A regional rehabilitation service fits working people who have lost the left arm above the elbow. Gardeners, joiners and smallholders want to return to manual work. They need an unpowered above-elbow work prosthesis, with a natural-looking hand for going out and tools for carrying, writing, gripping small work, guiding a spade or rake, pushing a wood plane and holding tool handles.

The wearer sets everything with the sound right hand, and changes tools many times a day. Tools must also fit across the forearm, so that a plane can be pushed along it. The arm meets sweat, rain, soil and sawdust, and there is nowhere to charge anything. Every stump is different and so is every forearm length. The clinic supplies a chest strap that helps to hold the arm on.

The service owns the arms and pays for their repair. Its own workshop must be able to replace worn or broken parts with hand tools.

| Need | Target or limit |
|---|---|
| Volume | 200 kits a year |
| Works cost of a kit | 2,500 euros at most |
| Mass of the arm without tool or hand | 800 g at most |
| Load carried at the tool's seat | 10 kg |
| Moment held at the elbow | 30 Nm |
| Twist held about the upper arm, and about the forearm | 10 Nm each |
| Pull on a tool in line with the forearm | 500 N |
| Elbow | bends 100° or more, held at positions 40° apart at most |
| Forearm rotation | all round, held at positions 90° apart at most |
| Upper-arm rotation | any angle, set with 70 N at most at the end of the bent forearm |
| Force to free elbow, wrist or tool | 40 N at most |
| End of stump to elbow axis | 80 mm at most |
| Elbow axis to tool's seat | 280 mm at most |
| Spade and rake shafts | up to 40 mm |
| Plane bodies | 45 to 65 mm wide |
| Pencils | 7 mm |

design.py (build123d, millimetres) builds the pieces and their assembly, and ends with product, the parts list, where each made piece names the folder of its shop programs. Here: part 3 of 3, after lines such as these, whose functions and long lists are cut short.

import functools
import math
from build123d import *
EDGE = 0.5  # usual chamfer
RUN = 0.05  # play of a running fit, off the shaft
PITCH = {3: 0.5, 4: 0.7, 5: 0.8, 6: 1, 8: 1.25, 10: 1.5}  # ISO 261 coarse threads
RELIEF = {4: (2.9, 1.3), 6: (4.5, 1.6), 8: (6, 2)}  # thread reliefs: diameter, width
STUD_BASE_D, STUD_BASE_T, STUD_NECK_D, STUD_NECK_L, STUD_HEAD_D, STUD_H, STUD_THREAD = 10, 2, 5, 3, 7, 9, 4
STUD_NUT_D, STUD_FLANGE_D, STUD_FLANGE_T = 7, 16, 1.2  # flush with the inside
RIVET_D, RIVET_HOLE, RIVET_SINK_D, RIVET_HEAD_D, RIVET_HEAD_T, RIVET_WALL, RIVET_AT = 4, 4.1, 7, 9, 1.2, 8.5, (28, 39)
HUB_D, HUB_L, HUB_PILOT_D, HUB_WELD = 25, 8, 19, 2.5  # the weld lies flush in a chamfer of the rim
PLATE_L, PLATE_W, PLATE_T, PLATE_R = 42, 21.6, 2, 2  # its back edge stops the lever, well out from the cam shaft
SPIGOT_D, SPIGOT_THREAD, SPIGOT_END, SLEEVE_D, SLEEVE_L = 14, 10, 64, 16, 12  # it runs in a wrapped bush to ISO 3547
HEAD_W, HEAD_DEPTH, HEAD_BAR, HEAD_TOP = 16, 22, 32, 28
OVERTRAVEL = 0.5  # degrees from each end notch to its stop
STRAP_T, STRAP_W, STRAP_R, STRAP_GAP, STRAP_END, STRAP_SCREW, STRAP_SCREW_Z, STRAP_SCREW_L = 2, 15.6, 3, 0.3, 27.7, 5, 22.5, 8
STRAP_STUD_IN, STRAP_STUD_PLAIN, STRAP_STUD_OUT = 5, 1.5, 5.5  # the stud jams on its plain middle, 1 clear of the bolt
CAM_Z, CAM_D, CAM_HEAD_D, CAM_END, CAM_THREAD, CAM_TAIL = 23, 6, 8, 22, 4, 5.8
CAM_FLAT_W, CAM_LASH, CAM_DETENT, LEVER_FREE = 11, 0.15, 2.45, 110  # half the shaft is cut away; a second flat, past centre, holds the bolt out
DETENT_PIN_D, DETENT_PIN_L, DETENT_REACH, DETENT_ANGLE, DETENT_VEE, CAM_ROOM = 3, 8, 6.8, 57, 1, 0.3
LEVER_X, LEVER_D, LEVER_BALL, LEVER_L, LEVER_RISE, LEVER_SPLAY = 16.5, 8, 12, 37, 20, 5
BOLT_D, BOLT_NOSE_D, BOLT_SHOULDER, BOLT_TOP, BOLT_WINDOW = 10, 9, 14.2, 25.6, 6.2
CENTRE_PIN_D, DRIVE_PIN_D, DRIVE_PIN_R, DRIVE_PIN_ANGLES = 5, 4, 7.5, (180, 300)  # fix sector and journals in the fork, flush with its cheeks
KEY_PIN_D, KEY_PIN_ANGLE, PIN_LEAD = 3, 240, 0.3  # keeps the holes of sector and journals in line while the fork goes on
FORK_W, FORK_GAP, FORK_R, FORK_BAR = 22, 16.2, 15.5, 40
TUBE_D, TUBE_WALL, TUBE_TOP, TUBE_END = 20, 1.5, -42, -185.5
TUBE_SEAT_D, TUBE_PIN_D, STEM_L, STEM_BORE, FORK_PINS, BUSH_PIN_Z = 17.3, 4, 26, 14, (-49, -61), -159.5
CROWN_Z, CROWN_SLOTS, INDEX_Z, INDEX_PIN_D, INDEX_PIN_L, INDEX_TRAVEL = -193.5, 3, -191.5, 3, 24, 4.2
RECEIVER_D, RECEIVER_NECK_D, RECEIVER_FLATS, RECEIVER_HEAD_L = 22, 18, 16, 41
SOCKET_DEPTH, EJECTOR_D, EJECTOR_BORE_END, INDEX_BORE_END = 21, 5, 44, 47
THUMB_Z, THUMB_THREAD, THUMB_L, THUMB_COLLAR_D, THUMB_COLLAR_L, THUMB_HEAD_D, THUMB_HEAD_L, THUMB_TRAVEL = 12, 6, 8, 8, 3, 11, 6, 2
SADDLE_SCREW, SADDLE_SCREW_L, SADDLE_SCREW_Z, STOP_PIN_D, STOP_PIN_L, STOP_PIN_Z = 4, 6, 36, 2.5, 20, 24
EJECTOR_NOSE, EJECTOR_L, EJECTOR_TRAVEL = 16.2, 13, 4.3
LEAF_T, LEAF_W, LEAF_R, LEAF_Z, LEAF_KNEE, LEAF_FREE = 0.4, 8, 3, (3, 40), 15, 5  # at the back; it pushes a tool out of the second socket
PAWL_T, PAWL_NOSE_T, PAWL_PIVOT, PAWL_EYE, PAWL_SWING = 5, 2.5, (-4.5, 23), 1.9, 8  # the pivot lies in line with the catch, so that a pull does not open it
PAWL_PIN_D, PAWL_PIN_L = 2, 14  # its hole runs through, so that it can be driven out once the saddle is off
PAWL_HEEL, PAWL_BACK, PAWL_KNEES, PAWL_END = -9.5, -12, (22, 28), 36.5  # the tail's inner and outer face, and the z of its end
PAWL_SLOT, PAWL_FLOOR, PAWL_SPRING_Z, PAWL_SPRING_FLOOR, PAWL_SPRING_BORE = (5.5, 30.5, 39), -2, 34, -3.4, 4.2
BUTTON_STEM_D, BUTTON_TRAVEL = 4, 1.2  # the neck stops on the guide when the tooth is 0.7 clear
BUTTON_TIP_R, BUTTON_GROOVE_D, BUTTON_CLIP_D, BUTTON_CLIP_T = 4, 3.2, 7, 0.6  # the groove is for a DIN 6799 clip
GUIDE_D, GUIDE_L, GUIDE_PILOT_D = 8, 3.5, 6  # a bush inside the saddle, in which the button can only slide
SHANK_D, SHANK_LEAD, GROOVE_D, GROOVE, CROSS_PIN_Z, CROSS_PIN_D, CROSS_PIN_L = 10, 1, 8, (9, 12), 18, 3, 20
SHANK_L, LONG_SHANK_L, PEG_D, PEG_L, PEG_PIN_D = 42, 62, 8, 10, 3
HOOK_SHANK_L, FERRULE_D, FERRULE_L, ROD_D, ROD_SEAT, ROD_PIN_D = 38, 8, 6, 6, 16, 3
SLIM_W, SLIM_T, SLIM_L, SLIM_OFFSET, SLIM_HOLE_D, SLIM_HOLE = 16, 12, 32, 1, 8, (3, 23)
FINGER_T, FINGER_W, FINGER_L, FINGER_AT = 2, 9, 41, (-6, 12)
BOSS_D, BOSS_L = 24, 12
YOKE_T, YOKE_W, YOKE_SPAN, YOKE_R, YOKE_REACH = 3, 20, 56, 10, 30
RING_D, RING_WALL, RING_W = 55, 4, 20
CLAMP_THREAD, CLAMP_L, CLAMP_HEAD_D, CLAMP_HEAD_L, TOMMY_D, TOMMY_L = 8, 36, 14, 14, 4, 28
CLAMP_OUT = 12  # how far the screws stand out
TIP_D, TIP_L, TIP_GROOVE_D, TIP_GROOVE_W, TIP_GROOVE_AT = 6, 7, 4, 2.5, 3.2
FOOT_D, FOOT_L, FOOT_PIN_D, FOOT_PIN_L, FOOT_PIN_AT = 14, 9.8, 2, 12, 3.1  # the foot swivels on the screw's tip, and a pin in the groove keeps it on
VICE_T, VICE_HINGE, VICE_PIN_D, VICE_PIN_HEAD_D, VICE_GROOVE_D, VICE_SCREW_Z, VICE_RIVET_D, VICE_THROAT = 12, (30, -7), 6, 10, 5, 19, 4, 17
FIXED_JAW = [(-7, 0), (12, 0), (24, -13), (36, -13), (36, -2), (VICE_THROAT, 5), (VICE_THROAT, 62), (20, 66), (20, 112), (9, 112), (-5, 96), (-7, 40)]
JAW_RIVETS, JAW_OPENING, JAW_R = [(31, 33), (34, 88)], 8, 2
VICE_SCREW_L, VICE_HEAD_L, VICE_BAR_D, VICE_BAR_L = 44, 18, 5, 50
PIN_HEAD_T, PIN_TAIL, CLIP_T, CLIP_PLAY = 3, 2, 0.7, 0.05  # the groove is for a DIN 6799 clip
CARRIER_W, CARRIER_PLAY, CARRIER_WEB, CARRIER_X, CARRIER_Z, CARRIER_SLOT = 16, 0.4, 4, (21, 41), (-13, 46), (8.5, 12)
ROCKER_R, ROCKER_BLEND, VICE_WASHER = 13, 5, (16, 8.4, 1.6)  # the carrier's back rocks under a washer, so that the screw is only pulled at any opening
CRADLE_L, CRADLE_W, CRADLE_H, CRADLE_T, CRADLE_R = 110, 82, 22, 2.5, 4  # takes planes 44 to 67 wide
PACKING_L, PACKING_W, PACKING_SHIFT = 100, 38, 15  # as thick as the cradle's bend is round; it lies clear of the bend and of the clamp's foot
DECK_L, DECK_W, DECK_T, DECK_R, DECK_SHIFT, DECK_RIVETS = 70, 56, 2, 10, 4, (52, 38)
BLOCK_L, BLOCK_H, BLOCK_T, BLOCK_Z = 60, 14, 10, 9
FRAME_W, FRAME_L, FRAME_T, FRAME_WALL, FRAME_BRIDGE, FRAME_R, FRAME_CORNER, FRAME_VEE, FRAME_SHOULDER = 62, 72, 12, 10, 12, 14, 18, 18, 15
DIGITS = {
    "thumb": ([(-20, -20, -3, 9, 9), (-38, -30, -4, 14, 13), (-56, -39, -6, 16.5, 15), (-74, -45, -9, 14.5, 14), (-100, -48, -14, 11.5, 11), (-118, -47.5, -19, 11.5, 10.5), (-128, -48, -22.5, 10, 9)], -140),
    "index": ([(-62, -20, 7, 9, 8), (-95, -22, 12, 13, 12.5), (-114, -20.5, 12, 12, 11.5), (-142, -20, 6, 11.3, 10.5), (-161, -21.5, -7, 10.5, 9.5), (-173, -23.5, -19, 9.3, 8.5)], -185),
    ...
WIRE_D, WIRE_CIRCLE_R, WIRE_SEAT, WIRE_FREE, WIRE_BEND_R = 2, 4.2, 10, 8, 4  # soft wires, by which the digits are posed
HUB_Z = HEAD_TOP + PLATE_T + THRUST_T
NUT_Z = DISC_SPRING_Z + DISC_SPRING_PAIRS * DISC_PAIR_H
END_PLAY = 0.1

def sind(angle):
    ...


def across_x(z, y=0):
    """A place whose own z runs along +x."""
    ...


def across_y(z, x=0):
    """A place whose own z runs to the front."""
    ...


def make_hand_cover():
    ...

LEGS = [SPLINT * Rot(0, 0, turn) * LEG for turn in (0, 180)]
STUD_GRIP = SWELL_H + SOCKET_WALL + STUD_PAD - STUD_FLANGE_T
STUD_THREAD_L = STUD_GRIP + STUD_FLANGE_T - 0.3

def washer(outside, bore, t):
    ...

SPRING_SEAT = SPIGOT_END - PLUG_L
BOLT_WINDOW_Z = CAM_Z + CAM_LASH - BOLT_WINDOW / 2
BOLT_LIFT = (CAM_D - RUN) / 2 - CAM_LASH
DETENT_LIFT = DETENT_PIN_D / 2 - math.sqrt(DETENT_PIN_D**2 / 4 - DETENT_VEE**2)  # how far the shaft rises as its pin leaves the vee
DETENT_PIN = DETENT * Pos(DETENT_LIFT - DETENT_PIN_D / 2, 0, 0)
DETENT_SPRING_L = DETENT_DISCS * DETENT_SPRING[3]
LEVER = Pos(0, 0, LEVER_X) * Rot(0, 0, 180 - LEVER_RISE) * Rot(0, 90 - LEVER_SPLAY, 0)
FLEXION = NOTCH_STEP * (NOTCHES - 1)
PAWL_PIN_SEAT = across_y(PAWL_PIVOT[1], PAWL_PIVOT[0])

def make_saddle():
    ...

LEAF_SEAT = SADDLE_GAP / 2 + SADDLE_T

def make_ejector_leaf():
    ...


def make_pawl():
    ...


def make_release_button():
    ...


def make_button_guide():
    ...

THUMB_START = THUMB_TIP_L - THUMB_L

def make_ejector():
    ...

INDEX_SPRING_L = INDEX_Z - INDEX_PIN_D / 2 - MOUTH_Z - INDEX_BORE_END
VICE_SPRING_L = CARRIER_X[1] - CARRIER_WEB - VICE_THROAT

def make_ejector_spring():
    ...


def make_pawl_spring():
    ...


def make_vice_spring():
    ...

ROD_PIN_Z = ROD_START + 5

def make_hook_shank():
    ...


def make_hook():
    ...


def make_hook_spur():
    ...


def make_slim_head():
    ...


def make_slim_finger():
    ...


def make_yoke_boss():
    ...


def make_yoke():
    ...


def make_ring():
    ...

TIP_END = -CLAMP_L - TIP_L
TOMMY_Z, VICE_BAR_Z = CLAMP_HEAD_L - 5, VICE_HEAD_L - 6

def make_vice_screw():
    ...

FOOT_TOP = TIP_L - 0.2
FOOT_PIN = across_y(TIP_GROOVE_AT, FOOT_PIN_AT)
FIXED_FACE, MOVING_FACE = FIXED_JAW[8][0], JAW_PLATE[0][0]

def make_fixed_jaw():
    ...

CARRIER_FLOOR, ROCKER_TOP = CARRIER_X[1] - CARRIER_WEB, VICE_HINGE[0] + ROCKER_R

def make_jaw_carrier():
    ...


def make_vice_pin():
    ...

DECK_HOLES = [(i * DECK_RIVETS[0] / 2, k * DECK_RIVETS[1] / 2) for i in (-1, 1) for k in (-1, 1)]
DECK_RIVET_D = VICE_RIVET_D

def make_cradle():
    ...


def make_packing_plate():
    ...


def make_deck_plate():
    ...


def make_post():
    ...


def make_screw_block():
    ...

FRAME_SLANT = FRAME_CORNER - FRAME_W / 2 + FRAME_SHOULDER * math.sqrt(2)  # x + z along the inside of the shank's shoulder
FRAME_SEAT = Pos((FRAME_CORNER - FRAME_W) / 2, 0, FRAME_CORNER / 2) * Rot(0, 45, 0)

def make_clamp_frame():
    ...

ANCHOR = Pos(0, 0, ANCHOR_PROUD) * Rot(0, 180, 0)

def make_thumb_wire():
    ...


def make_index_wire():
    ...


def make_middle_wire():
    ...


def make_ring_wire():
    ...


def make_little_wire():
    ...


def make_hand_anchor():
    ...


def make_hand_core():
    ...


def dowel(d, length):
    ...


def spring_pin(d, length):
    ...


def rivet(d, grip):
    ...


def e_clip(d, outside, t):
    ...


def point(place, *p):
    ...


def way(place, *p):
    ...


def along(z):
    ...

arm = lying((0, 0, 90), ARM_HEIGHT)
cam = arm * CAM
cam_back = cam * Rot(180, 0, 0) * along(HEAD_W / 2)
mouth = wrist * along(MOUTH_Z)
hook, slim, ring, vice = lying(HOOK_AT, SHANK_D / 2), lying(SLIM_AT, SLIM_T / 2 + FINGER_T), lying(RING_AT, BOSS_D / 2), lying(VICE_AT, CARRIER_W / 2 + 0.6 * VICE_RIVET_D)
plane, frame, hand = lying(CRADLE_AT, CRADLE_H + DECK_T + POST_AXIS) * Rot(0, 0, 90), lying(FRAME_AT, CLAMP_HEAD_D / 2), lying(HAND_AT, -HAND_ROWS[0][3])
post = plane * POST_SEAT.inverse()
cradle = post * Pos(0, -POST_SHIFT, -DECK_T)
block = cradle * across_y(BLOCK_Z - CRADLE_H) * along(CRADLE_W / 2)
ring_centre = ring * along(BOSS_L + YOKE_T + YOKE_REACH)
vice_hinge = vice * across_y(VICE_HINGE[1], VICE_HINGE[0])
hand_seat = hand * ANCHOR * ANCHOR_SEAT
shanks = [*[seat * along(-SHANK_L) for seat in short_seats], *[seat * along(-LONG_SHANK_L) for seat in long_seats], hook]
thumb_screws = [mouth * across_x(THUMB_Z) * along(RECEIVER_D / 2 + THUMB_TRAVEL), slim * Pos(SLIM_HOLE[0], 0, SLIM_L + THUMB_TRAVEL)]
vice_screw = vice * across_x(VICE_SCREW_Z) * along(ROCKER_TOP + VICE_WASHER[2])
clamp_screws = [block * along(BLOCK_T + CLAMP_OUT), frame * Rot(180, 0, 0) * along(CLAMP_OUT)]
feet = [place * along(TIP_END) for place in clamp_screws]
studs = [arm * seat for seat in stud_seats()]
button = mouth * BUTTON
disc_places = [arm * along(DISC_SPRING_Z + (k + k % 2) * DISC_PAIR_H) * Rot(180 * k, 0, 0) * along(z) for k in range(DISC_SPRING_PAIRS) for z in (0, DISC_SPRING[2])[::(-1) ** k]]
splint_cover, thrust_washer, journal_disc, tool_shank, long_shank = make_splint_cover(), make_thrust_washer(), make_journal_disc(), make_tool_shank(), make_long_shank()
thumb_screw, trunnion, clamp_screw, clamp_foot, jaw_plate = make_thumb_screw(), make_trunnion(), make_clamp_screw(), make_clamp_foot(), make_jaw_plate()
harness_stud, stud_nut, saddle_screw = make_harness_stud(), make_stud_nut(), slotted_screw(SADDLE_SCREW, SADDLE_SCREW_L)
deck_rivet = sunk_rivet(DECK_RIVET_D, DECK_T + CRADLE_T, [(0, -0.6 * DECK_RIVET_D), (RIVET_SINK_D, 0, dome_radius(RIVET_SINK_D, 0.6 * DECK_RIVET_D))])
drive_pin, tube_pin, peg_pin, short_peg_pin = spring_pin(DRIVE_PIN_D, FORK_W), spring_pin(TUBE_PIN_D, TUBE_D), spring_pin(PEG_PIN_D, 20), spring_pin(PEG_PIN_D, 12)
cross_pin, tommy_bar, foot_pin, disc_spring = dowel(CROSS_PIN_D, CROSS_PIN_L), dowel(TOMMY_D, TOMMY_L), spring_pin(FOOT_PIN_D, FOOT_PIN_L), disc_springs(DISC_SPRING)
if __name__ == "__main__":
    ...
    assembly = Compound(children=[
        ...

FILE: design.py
        mouth * make_saddle(),  # Saddle-1
        mouth * make_ejector_leaf(),  # Ejector leaf-1
        *[mouth * Rot(0, 0, turn) * across_y(SADDLE_SCREW_Z) * along(seat) * saddle_screw for turn, seat in ((0, LEAF_SEAT), (180, LEAF_SEAT + LEAF_T))],  # Saddle screw
        mouth * across_y(STOP_PIN_Z) * along(LEAF_SEAT - STOP_PIN_L) * dowel(STOP_PIN_D, STOP_PIN_L),  # Stop pin-1
        mouth * make_pawl(),  # Pawl-1
        mouth * PAWL_PIN_SEAT * along(-PAWL_PIN_L / 2) * dowel(PAWL_PIN_D, PAWL_PIN_L),  # Pawl pin-1
        mouth * across_x(PAWL_SPRING_Z) * along(PAWL_HEEL) * make_pawl_spring(),  # Pawl spring-1
        button * make_button_guide(),  # Button guide-1
        button * make_release_button(),  # Release button-1
        button * along(-GUIDE_L - BUTTON_CLIP_T) * e_clip(BUTTON_GROOVE_D, BUTTON_CLIP_D, BUTTON_CLIP_T),  # Button clip-1
        mouth * along(EJECTOR_NOSE) * make_ejector(),  # Ejector-1
        mouth * along(EJECTOR_NOSE + EJECTOR_L) * make_ejector_spring(),  # Ejector spring-1
        *[place * thumb_screw for place in thumb_screws],  # Thumb screw
        *[place * tool_shank for place in shanks[:3]],  # Tool shank
        *[place * long_shank for place in shanks[3:6]],  # Long shank
        *[place * across_x(CROSS_PIN_Z) * along(-CROSS_PIN_L / 2) * cross_pin for place in shanks],  # Cross pin
        *[seat * across_y(PEG_L / 2) * peg_pin for seat in (ring, plane, hand_seat)],  # Peg pin
        *[seat * across_y(PEG_L / 2) * short_peg_pin for seat in (frame * FRAME_SEAT, slim, vice)],  # Short peg pin
        hook * make_hook_shank(),  # Hook shank-1
        hook * make_hook(),  # Hook-1
        hook * make_hook_spur(),  # Hook spur-1
        hook * across_y(ROD_PIN_Z) * spring_pin(ROD_PIN_D, 10),  # Hook pin-1
        slim * make_slim_head(),  # Slim head-1
        slim * across_y(FINGER_AT[1], FINGER_AT[0]) * along(-SLIM_T / 2 - FINGER_T) * make_slim_finger(),  # Slim finger-1
        ring * make_yoke_boss(),  # Yoke boss-1
        ring * along(BOSS_L + YOKE_T) * make_yoke(),  # Yoke-1
        ring_centre * across_y(0) * make_ring(),  # Ring-1
        *[ring_centre * Rot(0, turn, 0) * along(RING_D / 2) * trunnion for turn in (90, -90)],  # Trunnion
        vice * make_fixed_jaw(),  # Fixed jaw-1
        vice * make_jaw_carrier(),  # Jaw carrier-1
        *[vice * across_y(0) * along(z) * jaw_plate for z in (-VICE_T / 2, 0)],  # Jaw plate
        vice * across_y(JAW_RIVETS[0][1], JAW_RIVETS[0][0]) * along(CARRIER_W / 2) * rivet(VICE_RIVET_D, CARRIER_W),  # Carrier rivet-1
        vice * across_y(JAW_RIVETS[1][1], JAW_RIVETS[1][0]) * along(VICE_T / 2) * rivet(VICE_RIVET_D, VICE_T),  # Jaw rivet-1
        vice_hinge * Rot(180, 0, 0) * along(-CARRIER_W / 2) * make_vice_pin(),  # Vice pin-1
        vice_hinge * Rot(180, 0, 0) * along(CARRIER_W / 2 + END_PLAY) * e_clip(VICE_GROOVE_D, 11, CLIP_T),  # Vice clip-1
        vice * across_x(VICE_SCREW_Z) * along(VICE_THROAT) * make_vice_spring(),  # Vice spring-1
        vice_screw * along(-VICE_WASHER[2]) * washer(*VICE_WASHER),  # Vice washer-1
        vice_screw * make_vice_screw(),  # Vice screw-1
        vice_screw * across_x(VICE_BAR_Z) * along(-VICE_BAR_L / 2) * dowel(VICE_BAR_D, VICE_BAR_L),  # Vice bar-1
        *[place * clamp_screw for place in clamp_screws],  # Clamp screw
        *[place * across_x(TOMMY_Z) * along(-TOMMY_L / 2) * tommy_bar for place in clamp_screws],  # Tommy bar
        *[place * clamp_foot for place in feet],  # Clamp foot
        *[place * FOOT_PIN * foot_pin for place in feet],  # Foot pin
        post * make_post(),  # Post-1
        cradle * Pos(0, DECK_SHIFT) * make_deck_plate(),  # Deck plate-1
        cradle * make_cradle(),  # Cradle-1
        cradle * Pos(0, PACKING_SHIFT, -CRADLE_T - CRADLE_R) * make_packing_plate(),  # Packing plate-1
        *[cradle * Pos(x, y + DECK_SHIFT, -CRADLE_T) * Rot(180, 0, 0) * deck_rivet for x, y in DECK_HOLES],  # Deck rivet
        block * make_screw_block(),  # Screw block-1
        frame * make_clamp_frame(),  # Clamp frame-1
        hand * make_hand_cover(),  # Hand cover-1
        hand * make_hand_core(),  # Hand core-1
        hand * ANCHOR * make_hand_anchor(),  # Hand anchor-1
        hand * make_thumb_wire(),  # Thumb wire-1
        hand * make_index_wire(),  # Index wire-1
        hand * make_middle_wire(),  # Middle wire-1
        hand * make_ring_wire(),  # Ring wire-1
        hand * make_little_wire(),  # Little wire-1
    ])

    def made(name, material, finish, **more):
        return {name: {"folder": name.lower().replace(" ", "_"), "material": material, "finish": finish, **more}}

    def bought(name, what, **more):
        return {name: {"bought": what, **more}}

    def slotted_pin(name, d, length):
        return bought(name, f"slotted spring pin ISO 8752 {d} x {length}, heavy duty", material="spring steel", finish="oiled spring steel", grams=round(0.0037 * d * d * length, 2))

    def hard_dowel(name, d, length):
        return bought(name, f"hardened dowel pin {d} m6 x {length}, steel, ISO 8734", material="hardened steel, 60 HRC", finish="ground steel", grams=round(0.0062 * d * d * length, 2))

    def thread(d, male, start, end):
        return {"male": male, "d": d, "pitch": PITCH[d], "from": list(start), "to": list(end)}

    def copies(name, *numbers):
        return [f"{name}-{n}" for n in numbers]

    def put(names, place=None, direction=None, travel=30, **more):
        step = {"put": [n if n[-1].isdigit() or n[0] == "@" else n + "-1" for n in names.split(", ")], **more}
        return step | ({"from": way(place, *direction), "travel": travel} if place else {})

    X, Y, Z, BACK_X, BACK_Y, BACK_Z = (1, 0, 0), (0, 1, 0), (0, 0, 1), (-1, 0, 0), (0, -1, 0), (0, 0, -1)
    C45, ALLOY, MILD, S355, FREE = "steel C45", "alloy steel 42CrMo4", "mild steel S235", "structural steel S355", "free-cutting steel 11SMnPb30"
    STAINLESS, STAINLESS_420, BRONZE = "stainless steel 304", "stainless steel 420", "phosphor bronze"
    ZINC, NICKEL, BLACK, WHITE = "zinc steel", "nickel", "blackened steel", "#c6c7d3 plastic"
    gap, reach = HEAD_TOP - CAM_Z, DETENT_REACH - DETENT_PIN_D / 10  # from the cam shaft to the plate, which stops the detent pin one way and the lever the other
    front_stop = math.degrees(math.atan2(DETENT_PIN_D / 2, reach) + math.acos(gap / math.hypot(reach, DETENT_PIN_D / 2)))
    back_stop = 90 + math.degrees(math.atan2(gap, PLATE_W / 2) - math.asin(LEVER_D / 2 / math.hypot(gap, PLATE_W / 2)))
    lever_range, elbow_range = [front_stop - DETENT_ANGLE, LEVER_RISE + back_stop], [-OVERTRAVEL, FLEXION + OVERTRAVEL]
    JAW_SHUT = math.degrees((MOVING_FACE - FIXED_FACE) / (FIXED_JAW[8][1] - JAW_R - VICE_HINGE[1]))
    vice_shut = sind(JAW_SHUT) * (VICE_SCREW_Z - VICE_HINGE[1])  # the screw's travel until the jaws meet
    turns = lambda travel, d: 360 * travel / PITCH[d]
    wires = [f"{name.capitalize()} wire-1" for name in DIGITS]
    discs = copies("Disc spring", *range(1, len(disc_places) + 1))
    tools = {
        "hook": ["Hook shank-1", "Cross pin-7", "Hook-1", "Hook spur-1", "Hook pin-1"],
        "slim holder": ["Slim head-1", "Slim finger-1", "Long shank-1", "Cross pin-4", "Short peg pin-2", "Thumb screw-2"],
        "ring holder": ["Yoke-1", "Yoke boss-1", "Ring-1", "Trunnion-1", "Trunnion-2", "Tool shank-1", "Cross pin-1", "Peg pin-1"],
        "hand vice": ["Fixed jaw-1", "Long shank-2", "Cross pin-5", "Short peg pin-3", "Jaw carrier-1", "Jaw plate-1", "Jaw plate-2", "Carrier rivet-1", "Jaw rivet-1", "Vice pin-1", "Vice clip-1", "Vice spring-1", "Vice washer-1", "Vice screw-1", "Vice bar-1"],
        "plane holder": ["Cradle-1", "Screw block-1", "Packing plate-1", "Deck plate-1", "Post-1", *copies("Deck rivet", 1, 2, 3, 4), "Long shank-3", "Cross pin-6", "Peg pin-2", "Clamp screw-1", "Tommy bar-1", "Clamp foot-1", "Foot pin-1"],
        "handle clamp": ["Clamp frame-1", "Tool shank-2", "Cross pin-2", "Short peg pin-1", "Clamp screw-2", "Tommy bar-2", "Clamp foot-2", "Foot pin-2"],
        "hand": ["Hand cover-1", "Hand core-1", "Hand anchor-1", *wires, "Tool shank-3", "Cross pin-3", "Peg pin-3"],
    }

    pinned = [("Peg pin-1", "Yoke boss-1", "Tool shank-1"), ("Peg pin-2", "Post-1", "Long shank-3"), ("Peg pin-3", "Hand anchor-1", "Tool shank-3"), ("Short peg pin-1", "Clamp frame-1", "Tool shank-2"),
              ("Short peg pin-2", "Slim head-1", "Long shank-1"), ("Short peg pin-3", "Fixed jaw-1", "Long shank-2"), ("Hook pin-1", "Hook shank-1", "Hook-1")]
    riveted = [*[(name, "Stirrup-1", "Socket-1") for name in copies("Splint rivet", 1, 2, 3, 4)], *[(name, "Deck plate-1", "Cradle-1") for name in copies("Deck rivet", 1, 2, 3, 4)], ("Jaw rivet-1", "Jaw plate-1", "Jaw plate-2"), ("Carrier rivet-1", "Jaw carrier-1")]

    locked = [*[(f"Harness stud-{k}", f"Stud nut-{k}") for k in (1, 2)], *[(name, "Elbow head-1") for name in ("Strap stud-1", "Strap screw-1", "Spring plug-1")], ("Strap nut-1", "Strap stud-1"), ("Cam nut-1", "Cam shaft-1"),
              *[(name, "Receiver-1") for name in ("Wrist screw-1", *copies("Saddle screw", 1, 2))]]

    def shank_steps(name, cross, pin, seat):
        return [put(name, seat, BACK_Z, 15), put(pin, seat, BACK_Y, 25), put(f"Cross pin-{cross}", seat, X, 20)]

    def clamp_steps(k):
        place = clamp_screws[k - 1]
        return [put(f"Clamp screw-{k}", place, Z, 2 - TIP_END), put(f"Tommy bar-{k}", place, X, TOMMY_L), put(f"Clamp foot-{k}", place, BACK_Z, TIP_L + 1), put(f"Foot pin-{k}", place, BACK_Y, FOOT_D)]

    product = {
        "name": "Above-elbow work prosthesis PR4-28 with cosmetic hand and tool set",
        "yearly": 200,
        "pieces": {
            **made("Socket", "PA12", WHITE), **made("Splint cover", "PA12", WHITE), **made("Floor cap", "PA12", WHITE), **made("End pad", "foam", "beige foam"),
            **made("Harness stud", FREE, NICKEL, threads=[thread(STUD_THREAD, True, (0, 0, -STUD_THREAD_L), (0, 0, -RELIEF[STUD_THREAD][1]))]),
            **made("Stud nut", STAINLESS, "stainless steel", threads=[thread(STUD_THREAD, False, (0, 0, STUD_GRIP - END_PLAY), (0, 0, -STUD_FLANGE_T))]),
            **made("Stirrup", S355, ZINC), **made("Neck hub", S355, ZINC),
            **bought("Splint rivet", f"flat-head copper belt rivet {RIVET_D} x 14, head {RIVET_HEAD_D}", material="copper", finish="copper", grams=2.2, set=True),
            **bought("Spigot bush", f"wrapped composite bush {SPIGOT_D} x {SLEEVE_D} x {SLEEVE_L}, ISO 3547", material="mild steel strip with sintered bronze and PTFE lining", finish="tin-plated steel", grams=4.2),
            **bought("Neck cord", "jute cord 3 mm", material="fabric", finish="#a58e62 fabric", grams=1.5),
            **made("Thrust washer", "phenolic laminate", "#6b4423 plastic"), **made("Tab washer", STAINLESS_420, "stainless steel"), **made("Turntable plate", STAINLESS_420, "stainless steel"),
            **bought("Disc spring", "disc spring to DIN 2093, 23 x 10.2 x 1, 1.7 high, 1315 N", material="spring steel 51CrV4", finish="phosphated, dark grey", grams=2.6),
            **bought("Friction nut", "all-metal self-locking hexagon nut M10, ISO 7719", material="steel, class 8", finish=ZINC, grams=9.1, threads=[thread(SPIGOT_THREAD, False, (0, 0, 0), (0, 0, 9))]),
            **made("Elbow head", ALLOY, ZINC, threads=[thread(SPIGOT_THREAD, True, (0, 0, SPIGOT_END), (0, 0, NUT_Z))]),
            **made("Elbow strap", C45, ZINC),
            **made("Strap stud", C45, ZINC, threads=[thread(STRAP_SCREW, True, (0, 0, end), (0, 0, plain)) for end, plain in ((-STRAP_STUD_IN, 0), (STRAP_STUD_OUT, STRAP_STUD_PLAIN))]),
            **bought("Strap nut", "ISO4035 M5", finish=ZINC), **bought("Strap washer", "ISO7089 M5", finish=ZINC), **bought("Strap screw", "ISO7380 M5x8", finish=ZINC),
            **made("Lock bolt", ALLOY, BLACK), **made("Lock spring", STAINLESS, "stainless steel"), **bought("Spring plug", "ISO4026 M6x10"), **made("Lock sector", ALLOY, BLACK),
            **made("Cam shaft", ALLOY, NICKEL), **made("Lever", ALLOY, NICKEL), **hard_dowel("Detent pin", DETENT_PIN_D, DETENT_PIN_L), **bought("Cam nut", "ISO4035 M4", finish=BLACK),
            **bought("Detent spring", "stack of five disc springs DIN 2093 A, 8 x 4.2 x 0.4, 210 N", material="spring steel 51CrV4", finish="phosphated, dark grey", grams=0.55),
            **made("Journal disc", BRONZE, "bronze"), **slotted_pin("Key pin", KEY_PIN_D, HEAD_W), **slotted_pin("Drive pin", DRIVE_PIN_D, FORK_W),
            **slotted_pin("Centre pin", CENTRE_PIN_D, FORK_W), **made("Fork", C45, ZINC),
            **made("Forearm tube", "aluminium 6061-T6", "anodised aluminium"), **slotted_pin("Tube pin", TUBE_PIN_D, TUBE_D),
            **made("Wrist bush", BRONZE, "bronze"), **made("Wrist collar", STAINLESS, "polished stainless steel"), **hard_dowel("Index pin", INDEX_PIN_D, INDEX_PIN_L),
            **made("Index spring", STAINLESS, "stainless steel"), **made("Wrist washer", STAINLESS, "stainless steel"), **bought("Wrist screw", "ISO4762 M6x10"),
            **made("Receiver", ALLOY, ZINC, threads=[thread(THUMB_THREAD, False, (RECEIVER_D / 2, 0, THUMB_Z), (SHANK_D / 2, 0, THUMB_Z))]),
            **made("Saddle", "steel DC01", ZINC), **hard_dowel("Stop pin", STOP_PIN_D, STOP_PIN_L),
            **bought("Saddle screw", f"slotted round-head screw M{SADDLE_SCREW} x {SADDLE_SCREW_L}, GOST 17473", material="steel, class 4.8", finish=NICKEL, grams=1, threads=[thread(SADDLE_SCREW, True, (0, 0, 0), (0, 0, -SADDLE_SCREW_L))]),
            **made("Pawl", "case-hardening steel 16MnCr5", BLACK), **made("Ejector leaf", "stainless spring steel 301", "stainless steel", flexible=True),
            **hard_dowel("Pawl pin", PAWL_PIN_D, PAWL_PIN_L), **made("Pawl spring", STAINLESS, "stainless steel"),
            **made("Release button", ALLOY, NICKEL), **made("Button guide", "brass C360", "brass"), **bought("Button clip", f"DIN6799 {BUTTON_GROOVE_D}"),
            **made("Ejector", "brass C360", "brass"), **made("Ejector spring", STAINLESS, "stainless steel"),
            **made("Thumb screw", FREE, NICKEL, threads=[thread(THUMB_THREAD, True, (0, 0, THUMB_START), (0, 0, -RELIEF[THUMB_THREAD][1]))]),
            **made("Tool shank", ALLOY, ZINC), **made("Long shank", ALLOY, ZINC), **made("Hook shank", ALLOY, ZINC), **hard_dowel("Cross pin", CROSS_PIN_D, CROSS_PIN_L),
            **slotted_pin("Peg pin", PEG_PIN_D, 20), **slotted_pin("Short peg pin", PEG_PIN_D, 12), **slotted_pin("Hook pin", ROD_PIN_D, 10),
            **made("Hook", ALLOY, BLACK), **made("Hook spur", ALLOY, BLACK),
            **made("Slim head", MILD, BLACK, threads=[thread(THUMB_THREAD, False, (SLIM_HOLE[0], 0, SLIM_L), (SLIM_HOLE[0], 0, SLIM_HOLE[1] + SLIM_HOLE_D / 2))]), **made("Slim finger", MILD, BLACK),
            **made("Yoke boss", MILD, BLACK), **made("Yoke", S355, BLACK), **made("Ring", MILD, BLACK), **made("Trunnion", FREE, ZINC),
            **made("Fixed jaw", MILD, BLACK, threads=[thread(CLAMP_THREAD, False, (VICE_THROAT, 0, VICE_SCREW_Z), (FIXED_JAW[0][0], 0, VICE_SCREW_Z))]),
            **made("Jaw carrier", C45, BLACK), **made("Jaw plate", MILD, BLACK),
            **bought("Carrier rivet", f"RIVET {VICE_RIVET_D}x{CARRIER_W}", finish=BLACK), **bought("Jaw rivet", f"RIVET {VICE_RIVET_D}x{VICE_T}", finish=BLACK),
            **made("Vice pin", C45, BLACK), **bought("Vice clip", "DIN6799 5"), **bought("Vice washer", "ISO7089 M8", finish=ZINC), **made("Vice spring", STAINLESS, "stainless steel"),
            **made("Vice screw", FREE, ZINC, threads=[thread(CLAMP_THREAD, True, (0, 0, -VICE_SCREW_L), (0, 0, -2))]), **hard_dowel("Vice bar", VICE_BAR_D, VICE_BAR_L),
            **made("Clamp screw", FREE, ZINC, threads=[thread(CLAMP_THREAD, True, (0, 0, -CLAMP_L), (0, 0, -RELIEF[CLAMP_THREAD][1]))]), **hard_dowel("Tommy bar", TOMMY_D, TOMMY_L),
            **made("Clamp foot", FREE, ZINC), **slotted_pin("Foot pin", FOOT_PIN_D, FOOT_PIN_L),
            **made("Post", MILD, ZINC), **made("Deck plate", MILD, ZINC), **made("Cradle", S355, BLACK), **made("Packing plate", MILD, BLACK),
            **bought("Deck rivet", f"round-head steel rivet {DECK_RIVET_D} x 6, DIN 660", material="mild steel", finish=ZINC, grams=1, set=True),
            **made("Screw block", MILD, BLACK, threads=[thread(CLAMP_THREAD, False, (0, 0, BLOCK_T), (0, 0, 0))]),
            **made("Clamp frame", MILD, BLACK, threads=[thread(CLAMP_THREAD, False, (0, 0, 0), (0, 0, FRAME_BRIDGE))]),
            **made("Hand cover", "PVC", "#b67f5e plastic", flexible=True),  # soft, plasticised PVC
            **made("Hand core", "foam", "beige foam"), **made("Hand anchor", "aluminium 6061-T6", "aluminium"),
            **{key: piece for name in wires for key, piece in made(name[:-2], STAINLESS, "stainless steel").items()},
        },
        "bodies": {
            "socket": ["Socket-1"],
            "head": ["Elbow head-1", "Turntable plate-1", "Tab washer-1", *discs, "Friction nut-1", "Elbow strap-1", "Strap stud-1", "Strap nut-1", "Strap washer-1", "Strap screw-1", "Lock spring-1", "Spring plug-1", "Detent spring-1"],
            "lever": ["Cam shaft-1", "Lever-1", "Detent pin-1", "Cam nut-1"],
            "bolt": ["Lock bolt-1"],
            "forearm": ["Fork-1", "Lock sector-1", *copies("Journal disc", 1, 2), "Key pin-1", *copies("Drive pin", 1, 2), "Centre pin-1", "Forearm tube-1", *copies("Tube pin", 1, 2, 3), "Wrist bush-1"],
            "receiver": ["Receiver-1", "Wrist washer-1", "Wrist screw-1", "Index spring-1", "Saddle-1", "Button guide-1", "Ejector leaf-1", *copies("Saddle screw", 1, 2), "Stop pin-1", "Pawl pin-1", "Pawl spring-1", "Ejector spring-1"],
            "collar": ["Wrist collar-1", "Index pin-1"],
            "button": ["Release button-1", "Button clip-1"],
            "pawl": ["Pawl-1"],
            "ejector": ["Ejector-1"],
            "thumb screw": ["Thumb screw-1"],
            "slim screw": ["Thumb screw-2"],
            "ring": ["Ring-1", "Trunnion-1", "Trunnion-2"],
            "jaw": ["Jaw carrier-1", "Jaw plate-1", "Jaw plate-2", "Carrier rivet-1", "Jaw rivet-1", "Vice pin-1", "Vice clip-1"],
            "vice screw": ["Vice screw-1", "Vice bar-1", "Vice washer-1"],
            "plane screw": ["Clamp screw-1", "Tommy bar-1"],
            "plane foot": ["Clamp foot-1", "Foot pin-1"],
            "handle screw": ["Clamp screw-2", "Tommy bar-2"],
            "handle foot": ["Clamp foot-2", "Foot pin-2"],
        },
        # The welds are TIG seams; the screw block is welded at its ends only, away from its thread
        "joins": [
            ["Stirrup-1", "Neck hub-1", "weld"], ["Neck cord-1", "Neck hub-1", "tie"], ["End pad-1", "Socket-1", "press"], ["Spigot bush-1", "Neck hub-1", "press"], ["Turntable plate-1", "Elbow head-1", "press"],
            *[[name, "Neck hub-1", "glue"] for name in copies("Thrust washer", 1, 2)], ["Hook-1", "Hook shank-1", "glue"], ["Button guide-1", "Saddle-1", "solder"],
            *[[name, "Socket-1", "glue"] for name in ("Stirrup-1", *copies("Stud nut", 1, 2))], *[[name, "Stirrup-1", "glue"] for name in copies("Splint cover", 1, 2)],
            *[[*pair, "glue"] for pair in locked],  # medium thread locker, which a key or spanner undoes
            ["Lever-1", "Cam shaft-1", "press"], ["Detent pin-1", "Cam shaft-1", "press"], *[["Key pin-1", name, "press"] for name in copies("Journal disc", 1, 2)], *[[pin, "Fork-1", "press"] for pin in ("Centre pin-1", *copies("Drive pin", 1, 2), *copies("Tube pin", 1, 2))], ["Tube pin-3", "Wrist bush-1", "press"],
            ["Index pin-1", "Wrist collar-1", "press"], ["Stop pin-1", "Receiver-1", "press"], ["Pawl pin-1", "Receiver-1", "press"],
            *[[f"Cross pin-{k}", name, "press"] for k, name in enumerate([*copies("Tool shank", 1, 2, 3), *copies("Long shank", 1, 2, 3), "Hook shank-1"], 1)],
            *[[pin, name, "press"] for pin, *names in pinned for name in names],
            *[[rivet_name, name, "stake"] for rivet_name, *names in riveted for name in names],
            *[[f"{pin}-{k}", f"{name}-{k}", "press"] for pin, name in (("Tommy bar", "Clamp screw"), ("Foot pin", "Clamp foot")) for k in (1, 2)], ["Vice bar-1", "Vice screw-1", "press"], *[[name, "Ring-1", "press"] for name in copies("Trunnion", 1, 2)],
            ["Hook spur-1", "Hook-1", "weld"], ["Slim finger-1", "Slim head-1", "weld"], ["Yoke boss-1", "Yoke-1", "weld"], ["Post-1", "Deck plate-1", "weld"], ["Screw block-1", "Cradle-1", "weld"], ["Packing plate-1", "Cradle-1", "weld"],
            *[[name, "Hand anchor-1", "glue"] for name in wires], *[["Hand core-1", name, "overmould"] for name in ("Hand anchor-1", *wires)],
        ],
        # Every joint is moved by hand; the turntable runs dry, and the others on greased plain faces
        "joints": [
            {"name": "upper arm", "type": "hinge", "on": "socket", "moves": "head", "at": point(arm, 0, 0, HUB_Z + HUB_L / 2), "axis": way(arm, *Z), "holds_by": ["Thrust washer-1", "Turntable plate-1"]},
            {"name": "lever", "type": "turn-slide", "on": "head", "moves": "lever", "at": point(cam, 0, 0, 0), "axis": way(cam, *Z), "range": {"turn": lever_range, "slide": [0, DETENT_LIFT]}, "holds_by": ["Detent pin-1", "Elbow head-1"]},
            {"name": "bolt", "type": "slide", "on": "head", "moves": "bolt", "at": point(arm, 0, 0, BOLT_WINDOW_Z), "axis": way(arm, *Z), "range": [0, BOLT_LIFT]},
            {"name": "elbow", "type": "hinge", "on": "head", "moves": "forearm", "at": point(arm, 0, 0, 0), "axis": way(arm, *BACK_X), "range": elbow_range, "after": {"lever.turn": LEVER_FREE}, "holds_by": ["Lock sector-1", "Lock bolt-1"]},
            {"name": "wrist", "type": "hinge", "on": "forearm", "moves": "receiver", "at": point(arm, 0, 0, TUBE_END), "axis": way(arm, *Z), "after": {"collar": INDEX_TRAVEL}, "holds_by": ["Index pin-1", "Wrist bush-1"]},
            {"name": "collar", "type": "slide", "on": "receiver", "moves": "collar", "at": point(arm, 0, 0, INDEX_Z), "axis": way(arm, *BACK_Z), "range": [0, INDEX_TRAVEL]},
            {"name": "release", "type": "slide", "on": "receiver", "moves": "button", "at": point(button, 0, 0, 0), "axis": way(button, *BACK_Z), "range": [0, BUTTON_TRAVEL]},
            {"name": "pawl", "type": "hinge", "on": "receiver", "moves": "pawl", "at": point(mouth, PAWL_PIVOT[0], 0, PAWL_PIVOT[1]), "axis": way(mouth, *Y), "range": [0, PAWL_SWING]},
            {"name": "ejector", "type": "slide", "on": "receiver", "moves": "ejector", "at": point(mouth, 0, 0, STOP_PIN_Z), "axis": way(mouth, *Z), "range": [0, EJECTOR_TRAVEL]},
            *[{"name": name, "type": "screw", "on": on, "moves": name, "at": point(place, 0, 0, -THUMB_L / 2), "axis": way(place, *BACK_Z), "pitch": PITCH[THUMB_THREAD], "range": [-turns(THUMB_L - THUMB_TRAVEL + 0.5, THUMB_THREAD), turns(THUMB_TRAVEL, THUMB_THREAD)], "comes_out": True}
              for name, on, place in zip(("thumb screw", "slim screw"), ("receiver", "socket"), thumb_screws)],
            {"name": "ring", "type": "hinge", "on": "socket", "moves": "ring", "at": point(ring_centre, 0, 0, 0), "axis": way(ring, *X), "lifted": True, "holds_by": "hand"},
            {"name": "jaw", "type": "hinge", "on": "socket", "moves": "jaw", "at": point(vice_hinge, 0, 0, 0), "axis": way(vice, *Y), "range": [-JAW_SHUT, JAW_OPENING]},  # the screw's head sets how far it opens, and no stop does
            {"name": "vice screw", "type": "screw", "on": "socket", "moves": "vice screw", "at": point(vice_screw, 0, 0, 5 - VICE_SCREW_L), "axis": way(vice_screw, *BACK_Z), "pitch": PITCH[CLAMP_THREAD], "range": [-turns(VICE_SCREW_L - ROCKER_TOP - VICE_WASHER[2] + VICE_THROAT + 1, CLAMP_THREAD), turns(vice_shut, CLAMP_THREAD)], "lifted": True, "comes_out": True},
            *[{"name": name, "type": "screw", "on": "socket", "moves": name, "at": point(place, 0, 0, -CLAMP_OUT - 5), "axis": way(place, *BACK_Z), "pitch": PITCH[CLAMP_THREAD], "lifted": True,
               "range": [-turns(-TIP_END - FOOT_TOP - CLAMP_OUT - wall, CLAMP_THREAD), turns(CLAMP_OUT, CLAMP_THREAD)]}
              for name, place, wall in zip(("plane screw", "handle screw"), clamp_screws, (BLOCK_T + CRADLE_T, FRAME_SLANT + FOOT_D / 2 - EDGE))],
            *[{"name": f"{name} foot", "type": "hinge", "on": f"{name} screw", "moves": f"{name} foot", "at": point(place, 0, 0, TIP_GROOVE_AT), "axis": way(place, *Z), "holds_by": "hand", "lifted": True} for name, place in zip(("plane", "handle"), feet)],
        ],
        "followers": [{"joint": "bolt", "between": ["Lock bolt-1", "Cam shaft-1"], "toward": -1}, {"joint": "pawl", "between": ["Pawl-1", "Release button-1"], "toward": -1},
                      {"joint": "lever.slide", "between": ["Detent pin-1", "Elbow head-1"], "toward": -1}, {"joint": "jaw", "between": ["Jaw carrier-1", "Vice washer-1"], "toward": 1}],
        "stops": [
            *[{"joint": "lever.turn", "at": angle, "between": [name, "Turntable plate-1"]} for angle, name in zip(lever_range, ("Detent pin-1", "Lever-1"))],
            *[{"joint": "elbow", "at": angle, "between": ["Fork-1", name]} for angle, name in zip(elbow_range, ("Elbow head-1", "Elbow strap-1"))],
            {"joint": "collar", "at": 0, "between": ["Index pin-1", "Wrist bush-1"]}, {"joint": "collar", "at": INDEX_TRAVEL, "between": ["Index pin-1", "Receiver-1"]},
            {"joint": "release", "at": 0, "between": ["Button clip-1", "Button guide-1"]}, {"joint": "release", "at": BUTTON_TRAVEL, "between": ["Release button-1", "Button guide-1"]},
            *[{"joint": "ejector", "at": travel, "between": ["Ejector-1", "Stop pin-1"]} for travel in (0, EJECTOR_TRAVEL)],
        ],

        "springs": [
            {"copy": "Lock spring-1", "from": ["head", point(arm, 0, 0, SPRING_SEAT)], "to": ["bolt", point(arm, 0, 0, BOLT_TOP)]},
            {"copy": "Detent spring-1", "from": ["head", point(cam_back, 0, 0, 0)], "to": ["lever", point(cam_back, 0, 0, DETENT_SPRING_L)]},
            {"copy": "Index spring-1", "from": ["receiver", point(mouth, 0, 0, INDEX_BORE_END)], "to": ["collar", point(mouth, 0, 0, INDEX_BORE_END + INDEX_SPRING_L)]},
            {"copy": "Ejector spring-1", "from": ["receiver", point(mouth, 0, 0, EJECTOR_BORE_END)], "to": ["ejector", point(mouth, 0, 0, EJECTOR_NOSE + EJECTOR_L)]},
            {"copy": "Pawl spring-1", "from": ["receiver", point(mouth, PAWL_SPRING_FLOOR, 0, PAWL_SPRING_Z)], "to": ["pawl", point(mouth, PAWL_HEEL, 0, PAWL_SPRING_Z)]},
            {"copy": "Vice spring-1", "from": ["socket", point(vice, VICE_THROAT, 0, VICE_SCREW_Z)], "to": ["jaw", point(vice, VICE_THROAT + VICE_SPRING_L, 0, VICE_SCREW_Z)]},
        ],
        "order": [
            put("Elbow head"), put("Lock bolt", arm, BACK_Z, 45),
            # The sector's notch clocks the bolt, so that its window faces the cam shaft
            put("Lock sector", arm, BACK_Z), put("Journal disc-1", arm, BACK_X, 10), put("Journal disc-2", arm, X, 10), put("Key pin", arm, BACK_X, 20),
            {"group": "lever", "steps": [put("Cam shaft"), put("Lever", cam * LEVER, Z, 10), put("Detent pin", cam * DETENT_PIN, Z, 12)]},
            put("@lever", arm, X, aside={"Lock bolt-1": way(arm, 0, 0, BOLT_LIFT + RUN)}), put("Detent spring", arm, BACK_X, 10), put("Cam nut", arm, BACK_X, 10),
            put("Lock spring", arm, Z, 40), put("Spring plug", arm, Z, 12),
            put("Elbow strap", arm, BACK_X), put("Strap washer", arm, Y, 10), put("Strap screw", arm, Y, 10), put("Strap stud", arm, BACK_Y, 15), put("Strap nut", arm, BACK_Y, 10),
            put("Fork", arm, BACK_Z, 40), put("Centre pin", arm, BACK_X), put("Drive pin-1, Drive pin-2", arm, BACK_X),
            put("Turntable plate", arm, Z, 40),
            {"group": "splint", "steps": [put("Neck hub"), put("Stirrup", arm, Z, 10), put("Spigot bush", arm, BACK_Z, 15), put("Thrust washer-1", arm, BACK_Z, 10), put("Thrust washer-2", arm, Z, 50)]},
            put("@splint", arm, Z, 40), put("Tab washer", arm, Z, 50), *[put(name, arm, Z, 50) for name in discs], put("Friction nut", arm, Z, 50),
            {"group": "socket", "steps": [put("Socket"), *[step for k, place in enumerate(studs, 1) for step in (put(f"Stud nut-{k}", path=[way(place, 0, 0, -25), way(arm, -100, 0, 0)]), put(f"Harness stud-{k}", place, Z, 8))]]},
            put("@socket", arm, Z, 60),
            # Each rivet goes in from the bowl; a horn dolly backs its head while its tail is peened into the leg
            *[step for k, leg in enumerate(LEGS) for step in (put(f"Splint rivet-{2 * k + 1}, Splint rivet-{2 * k + 2}", arm * leg, Y, 14), put(f"Splint cover-{k + 1}", arm * leg, BACK_Y, 10))],
            put("Floor cap", arm, Z, 65), put("End pad", arm, Z, 60), put("Neck cord", in_place="wound"),
            {"group": "receiver", "steps": [
                {"group": "saddle", "steps": [put("Saddle"), put("Button guide", button, BACK_Z, 10), put("Release button", button, Z, 10), put("Button clip", button, BACK_X, 15)]},
                put("Receiver"), put("Ejector spring", mouth, BACK_Z, 50), put("Ejector", mouth, BACK_Z), put("Pawl spring", mouth, BACK_X, 10), put("Pawl", mouth, BACK_X, 10), put("Pawl pin", mouth, Y, 20),
                put("@saddle", mouth, BACK_X), put("Saddle screw-1", mouth, BACK_Y, 10), put("Stop pin", mouth, Y, 25), put("Ejector leaf", mouth, Y, 10), put("Saddle screw-2", mouth, Y, 10),
                put("Thumb screw-1", mouth, X, 10), put("Index spring", mouth, Z, 40), put("Wrist collar", mouth, Z), put("Index pin", mouth, X), put("Wrist bush", mouth, Z), put("Wrist washer", mouth, Z), put("Wrist screw", mouth, Z)]},
            put("Forearm tube", arm, BACK_Z), put("Tube pin-1, Tube pin-2", arm, BACK_X), put("@receiver", arm, BACK_Z, 40), put("Tube pin-3", arm, BACK_X),
            {"group": "hook", "steps": [put("Hook"), put("Hook spur", hook, BACK_X, 10), *shank_steps("Hook shank", 7, "Hook pin", hook)]},
            {"group": "slim holder", "steps": [put("Slim head"), put("Slim finger", slim, Y, 10), *shank_steps("Long shank-1", 4, "Short peg pin-2", slim), put("Thumb screw-2", slim, Z, 10)]},
            {"group": "ring holder", "steps": [put("Yoke"), put("Yoke boss", ring, BACK_Z, 10), put("Ring", ring, Z, 45), put("Trunnion-1", ring, X, 12), put("Trunnion-2", ring, BACK_X, 12), *shank_steps("Tool shank-1", 1, "Peg pin-1", ring)]},
            {"group": "hand vice", "steps": [
                {"group": "jaw", "steps": [put("Jaw carrier"), put("Jaw plate-1", vice, BACK_X, 20), put("Jaw plate-2", vice, BACK_X, 20), put("Carrier rivet, Jaw rivet", vice, BACK_Y, 20)]},
                put("Fixed jaw"), *shank_steps("Long shank-2", 5, "Short peg pin-3", vice), put("Vice spring", vice, X, 25), put("@jaw", vice, X, 25), put("Vice pin", vice, BACK_Y, 20), put("Vice clip", vice, BACK_X, 10),
                put("Vice washer", vice_screw, Z, 10), put("Vice screw", vice_screw, Z, VICE_SCREW_L + 2), put("Vice bar", vice_screw, X, VICE_BAR_L)]},
            {"group": "plane holder", "steps": [
                {"group": "deck", "steps": [put("Deck plate"), put("Post", post, Z, 10)]},
                put("Cradle"), put("Screw block", block, Z, 10), put("Packing plate", cradle, BACK_Z, 25), put("@deck", post, Z, 10), put(", ".join(copies("Deck rivet", 1, 2, 3, 4)), post, Z, 10), *shank_steps("Long shank-3", 6, "Peg pin-2", plane), *clamp_steps(1)]},
            {"group": "handle clamp", "steps": [put("Clamp frame"), *shank_steps("Tool shank-2", 2, "Short peg pin-1", frame * FRAME_SEAT), *clamp_steps(2)]},
            {"group": "hand", "steps": [put("Hand anchor"), *[put(name, hand, BACK_Z, WIRE_SEAT + 2) for name in wires], put("Hand core", hand, BACK_Z, 150),  # foamed round anchor and wires in its mould, not pushed on
                                        *shank_steps("Tool shank-3", 3, "Peg pin-3", hand_seat), put("Hand cover", hand, BACK_Z, 400)]},
            *[put("@" + name, arm, BACK_Y, 60) for name in tools if name != "handle clamp"], put("@handle clamp", arm, Y, 30),
        ],
        "show": [
            {"move": {"lever.turn": LEVER_FREE}, "seconds": 0.5}, {"move": {"elbow": 90}, "seconds": 1.2}, {"move": {"lever.turn": 0}, "seconds": 0.4},
            {"move": {"upper arm": -45}, "seconds": 0.7}, {"move": {"upper arm": 30}, "seconds": 0.8},
            {"move": {"collar": INDEX_TRAVEL}, "seconds": 0.2}, {"move": {"wrist": 120}, "seconds": 0.7}, {"move": {"collar": 0}, "seconds": 0.2},
            {"move": {"release": BUTTON_TRAVEL}, "seconds": 0.3}, {"move": {"release": 0, "upper arm": 0}, "seconds": 0.5},
            {"move": {"lever.turn": LEVER_FREE}, "seconds": 0.4}, {"move": {"elbow": 30}, "seconds": 0.7}, {"move": {"lever.turn": 0}, "seconds": 0.3},
        ],
        "stands": False,
        "mounted": ["Socket-1"],
        "beside": [name for names in tools.values() for name in names],
        "carries": [{"on": ["Receiver-1"], "newtons": 100}],
        "tools": [{"on": "Receiver-1", "at": point(mouth, 0, 0, 0), "payload_kg": 10}],
        "spec": {"grams": 800, "loads": [{"joint": "upper arm", "newton_metres": 10}, {"joint": "elbow", "newton_metres": 30}, {"joint": "wrist", "newton_metres": 10}, {"on": "Receiver-1", "newtons": 500, "way": way(arm, *BACK_Z)}]},
    }
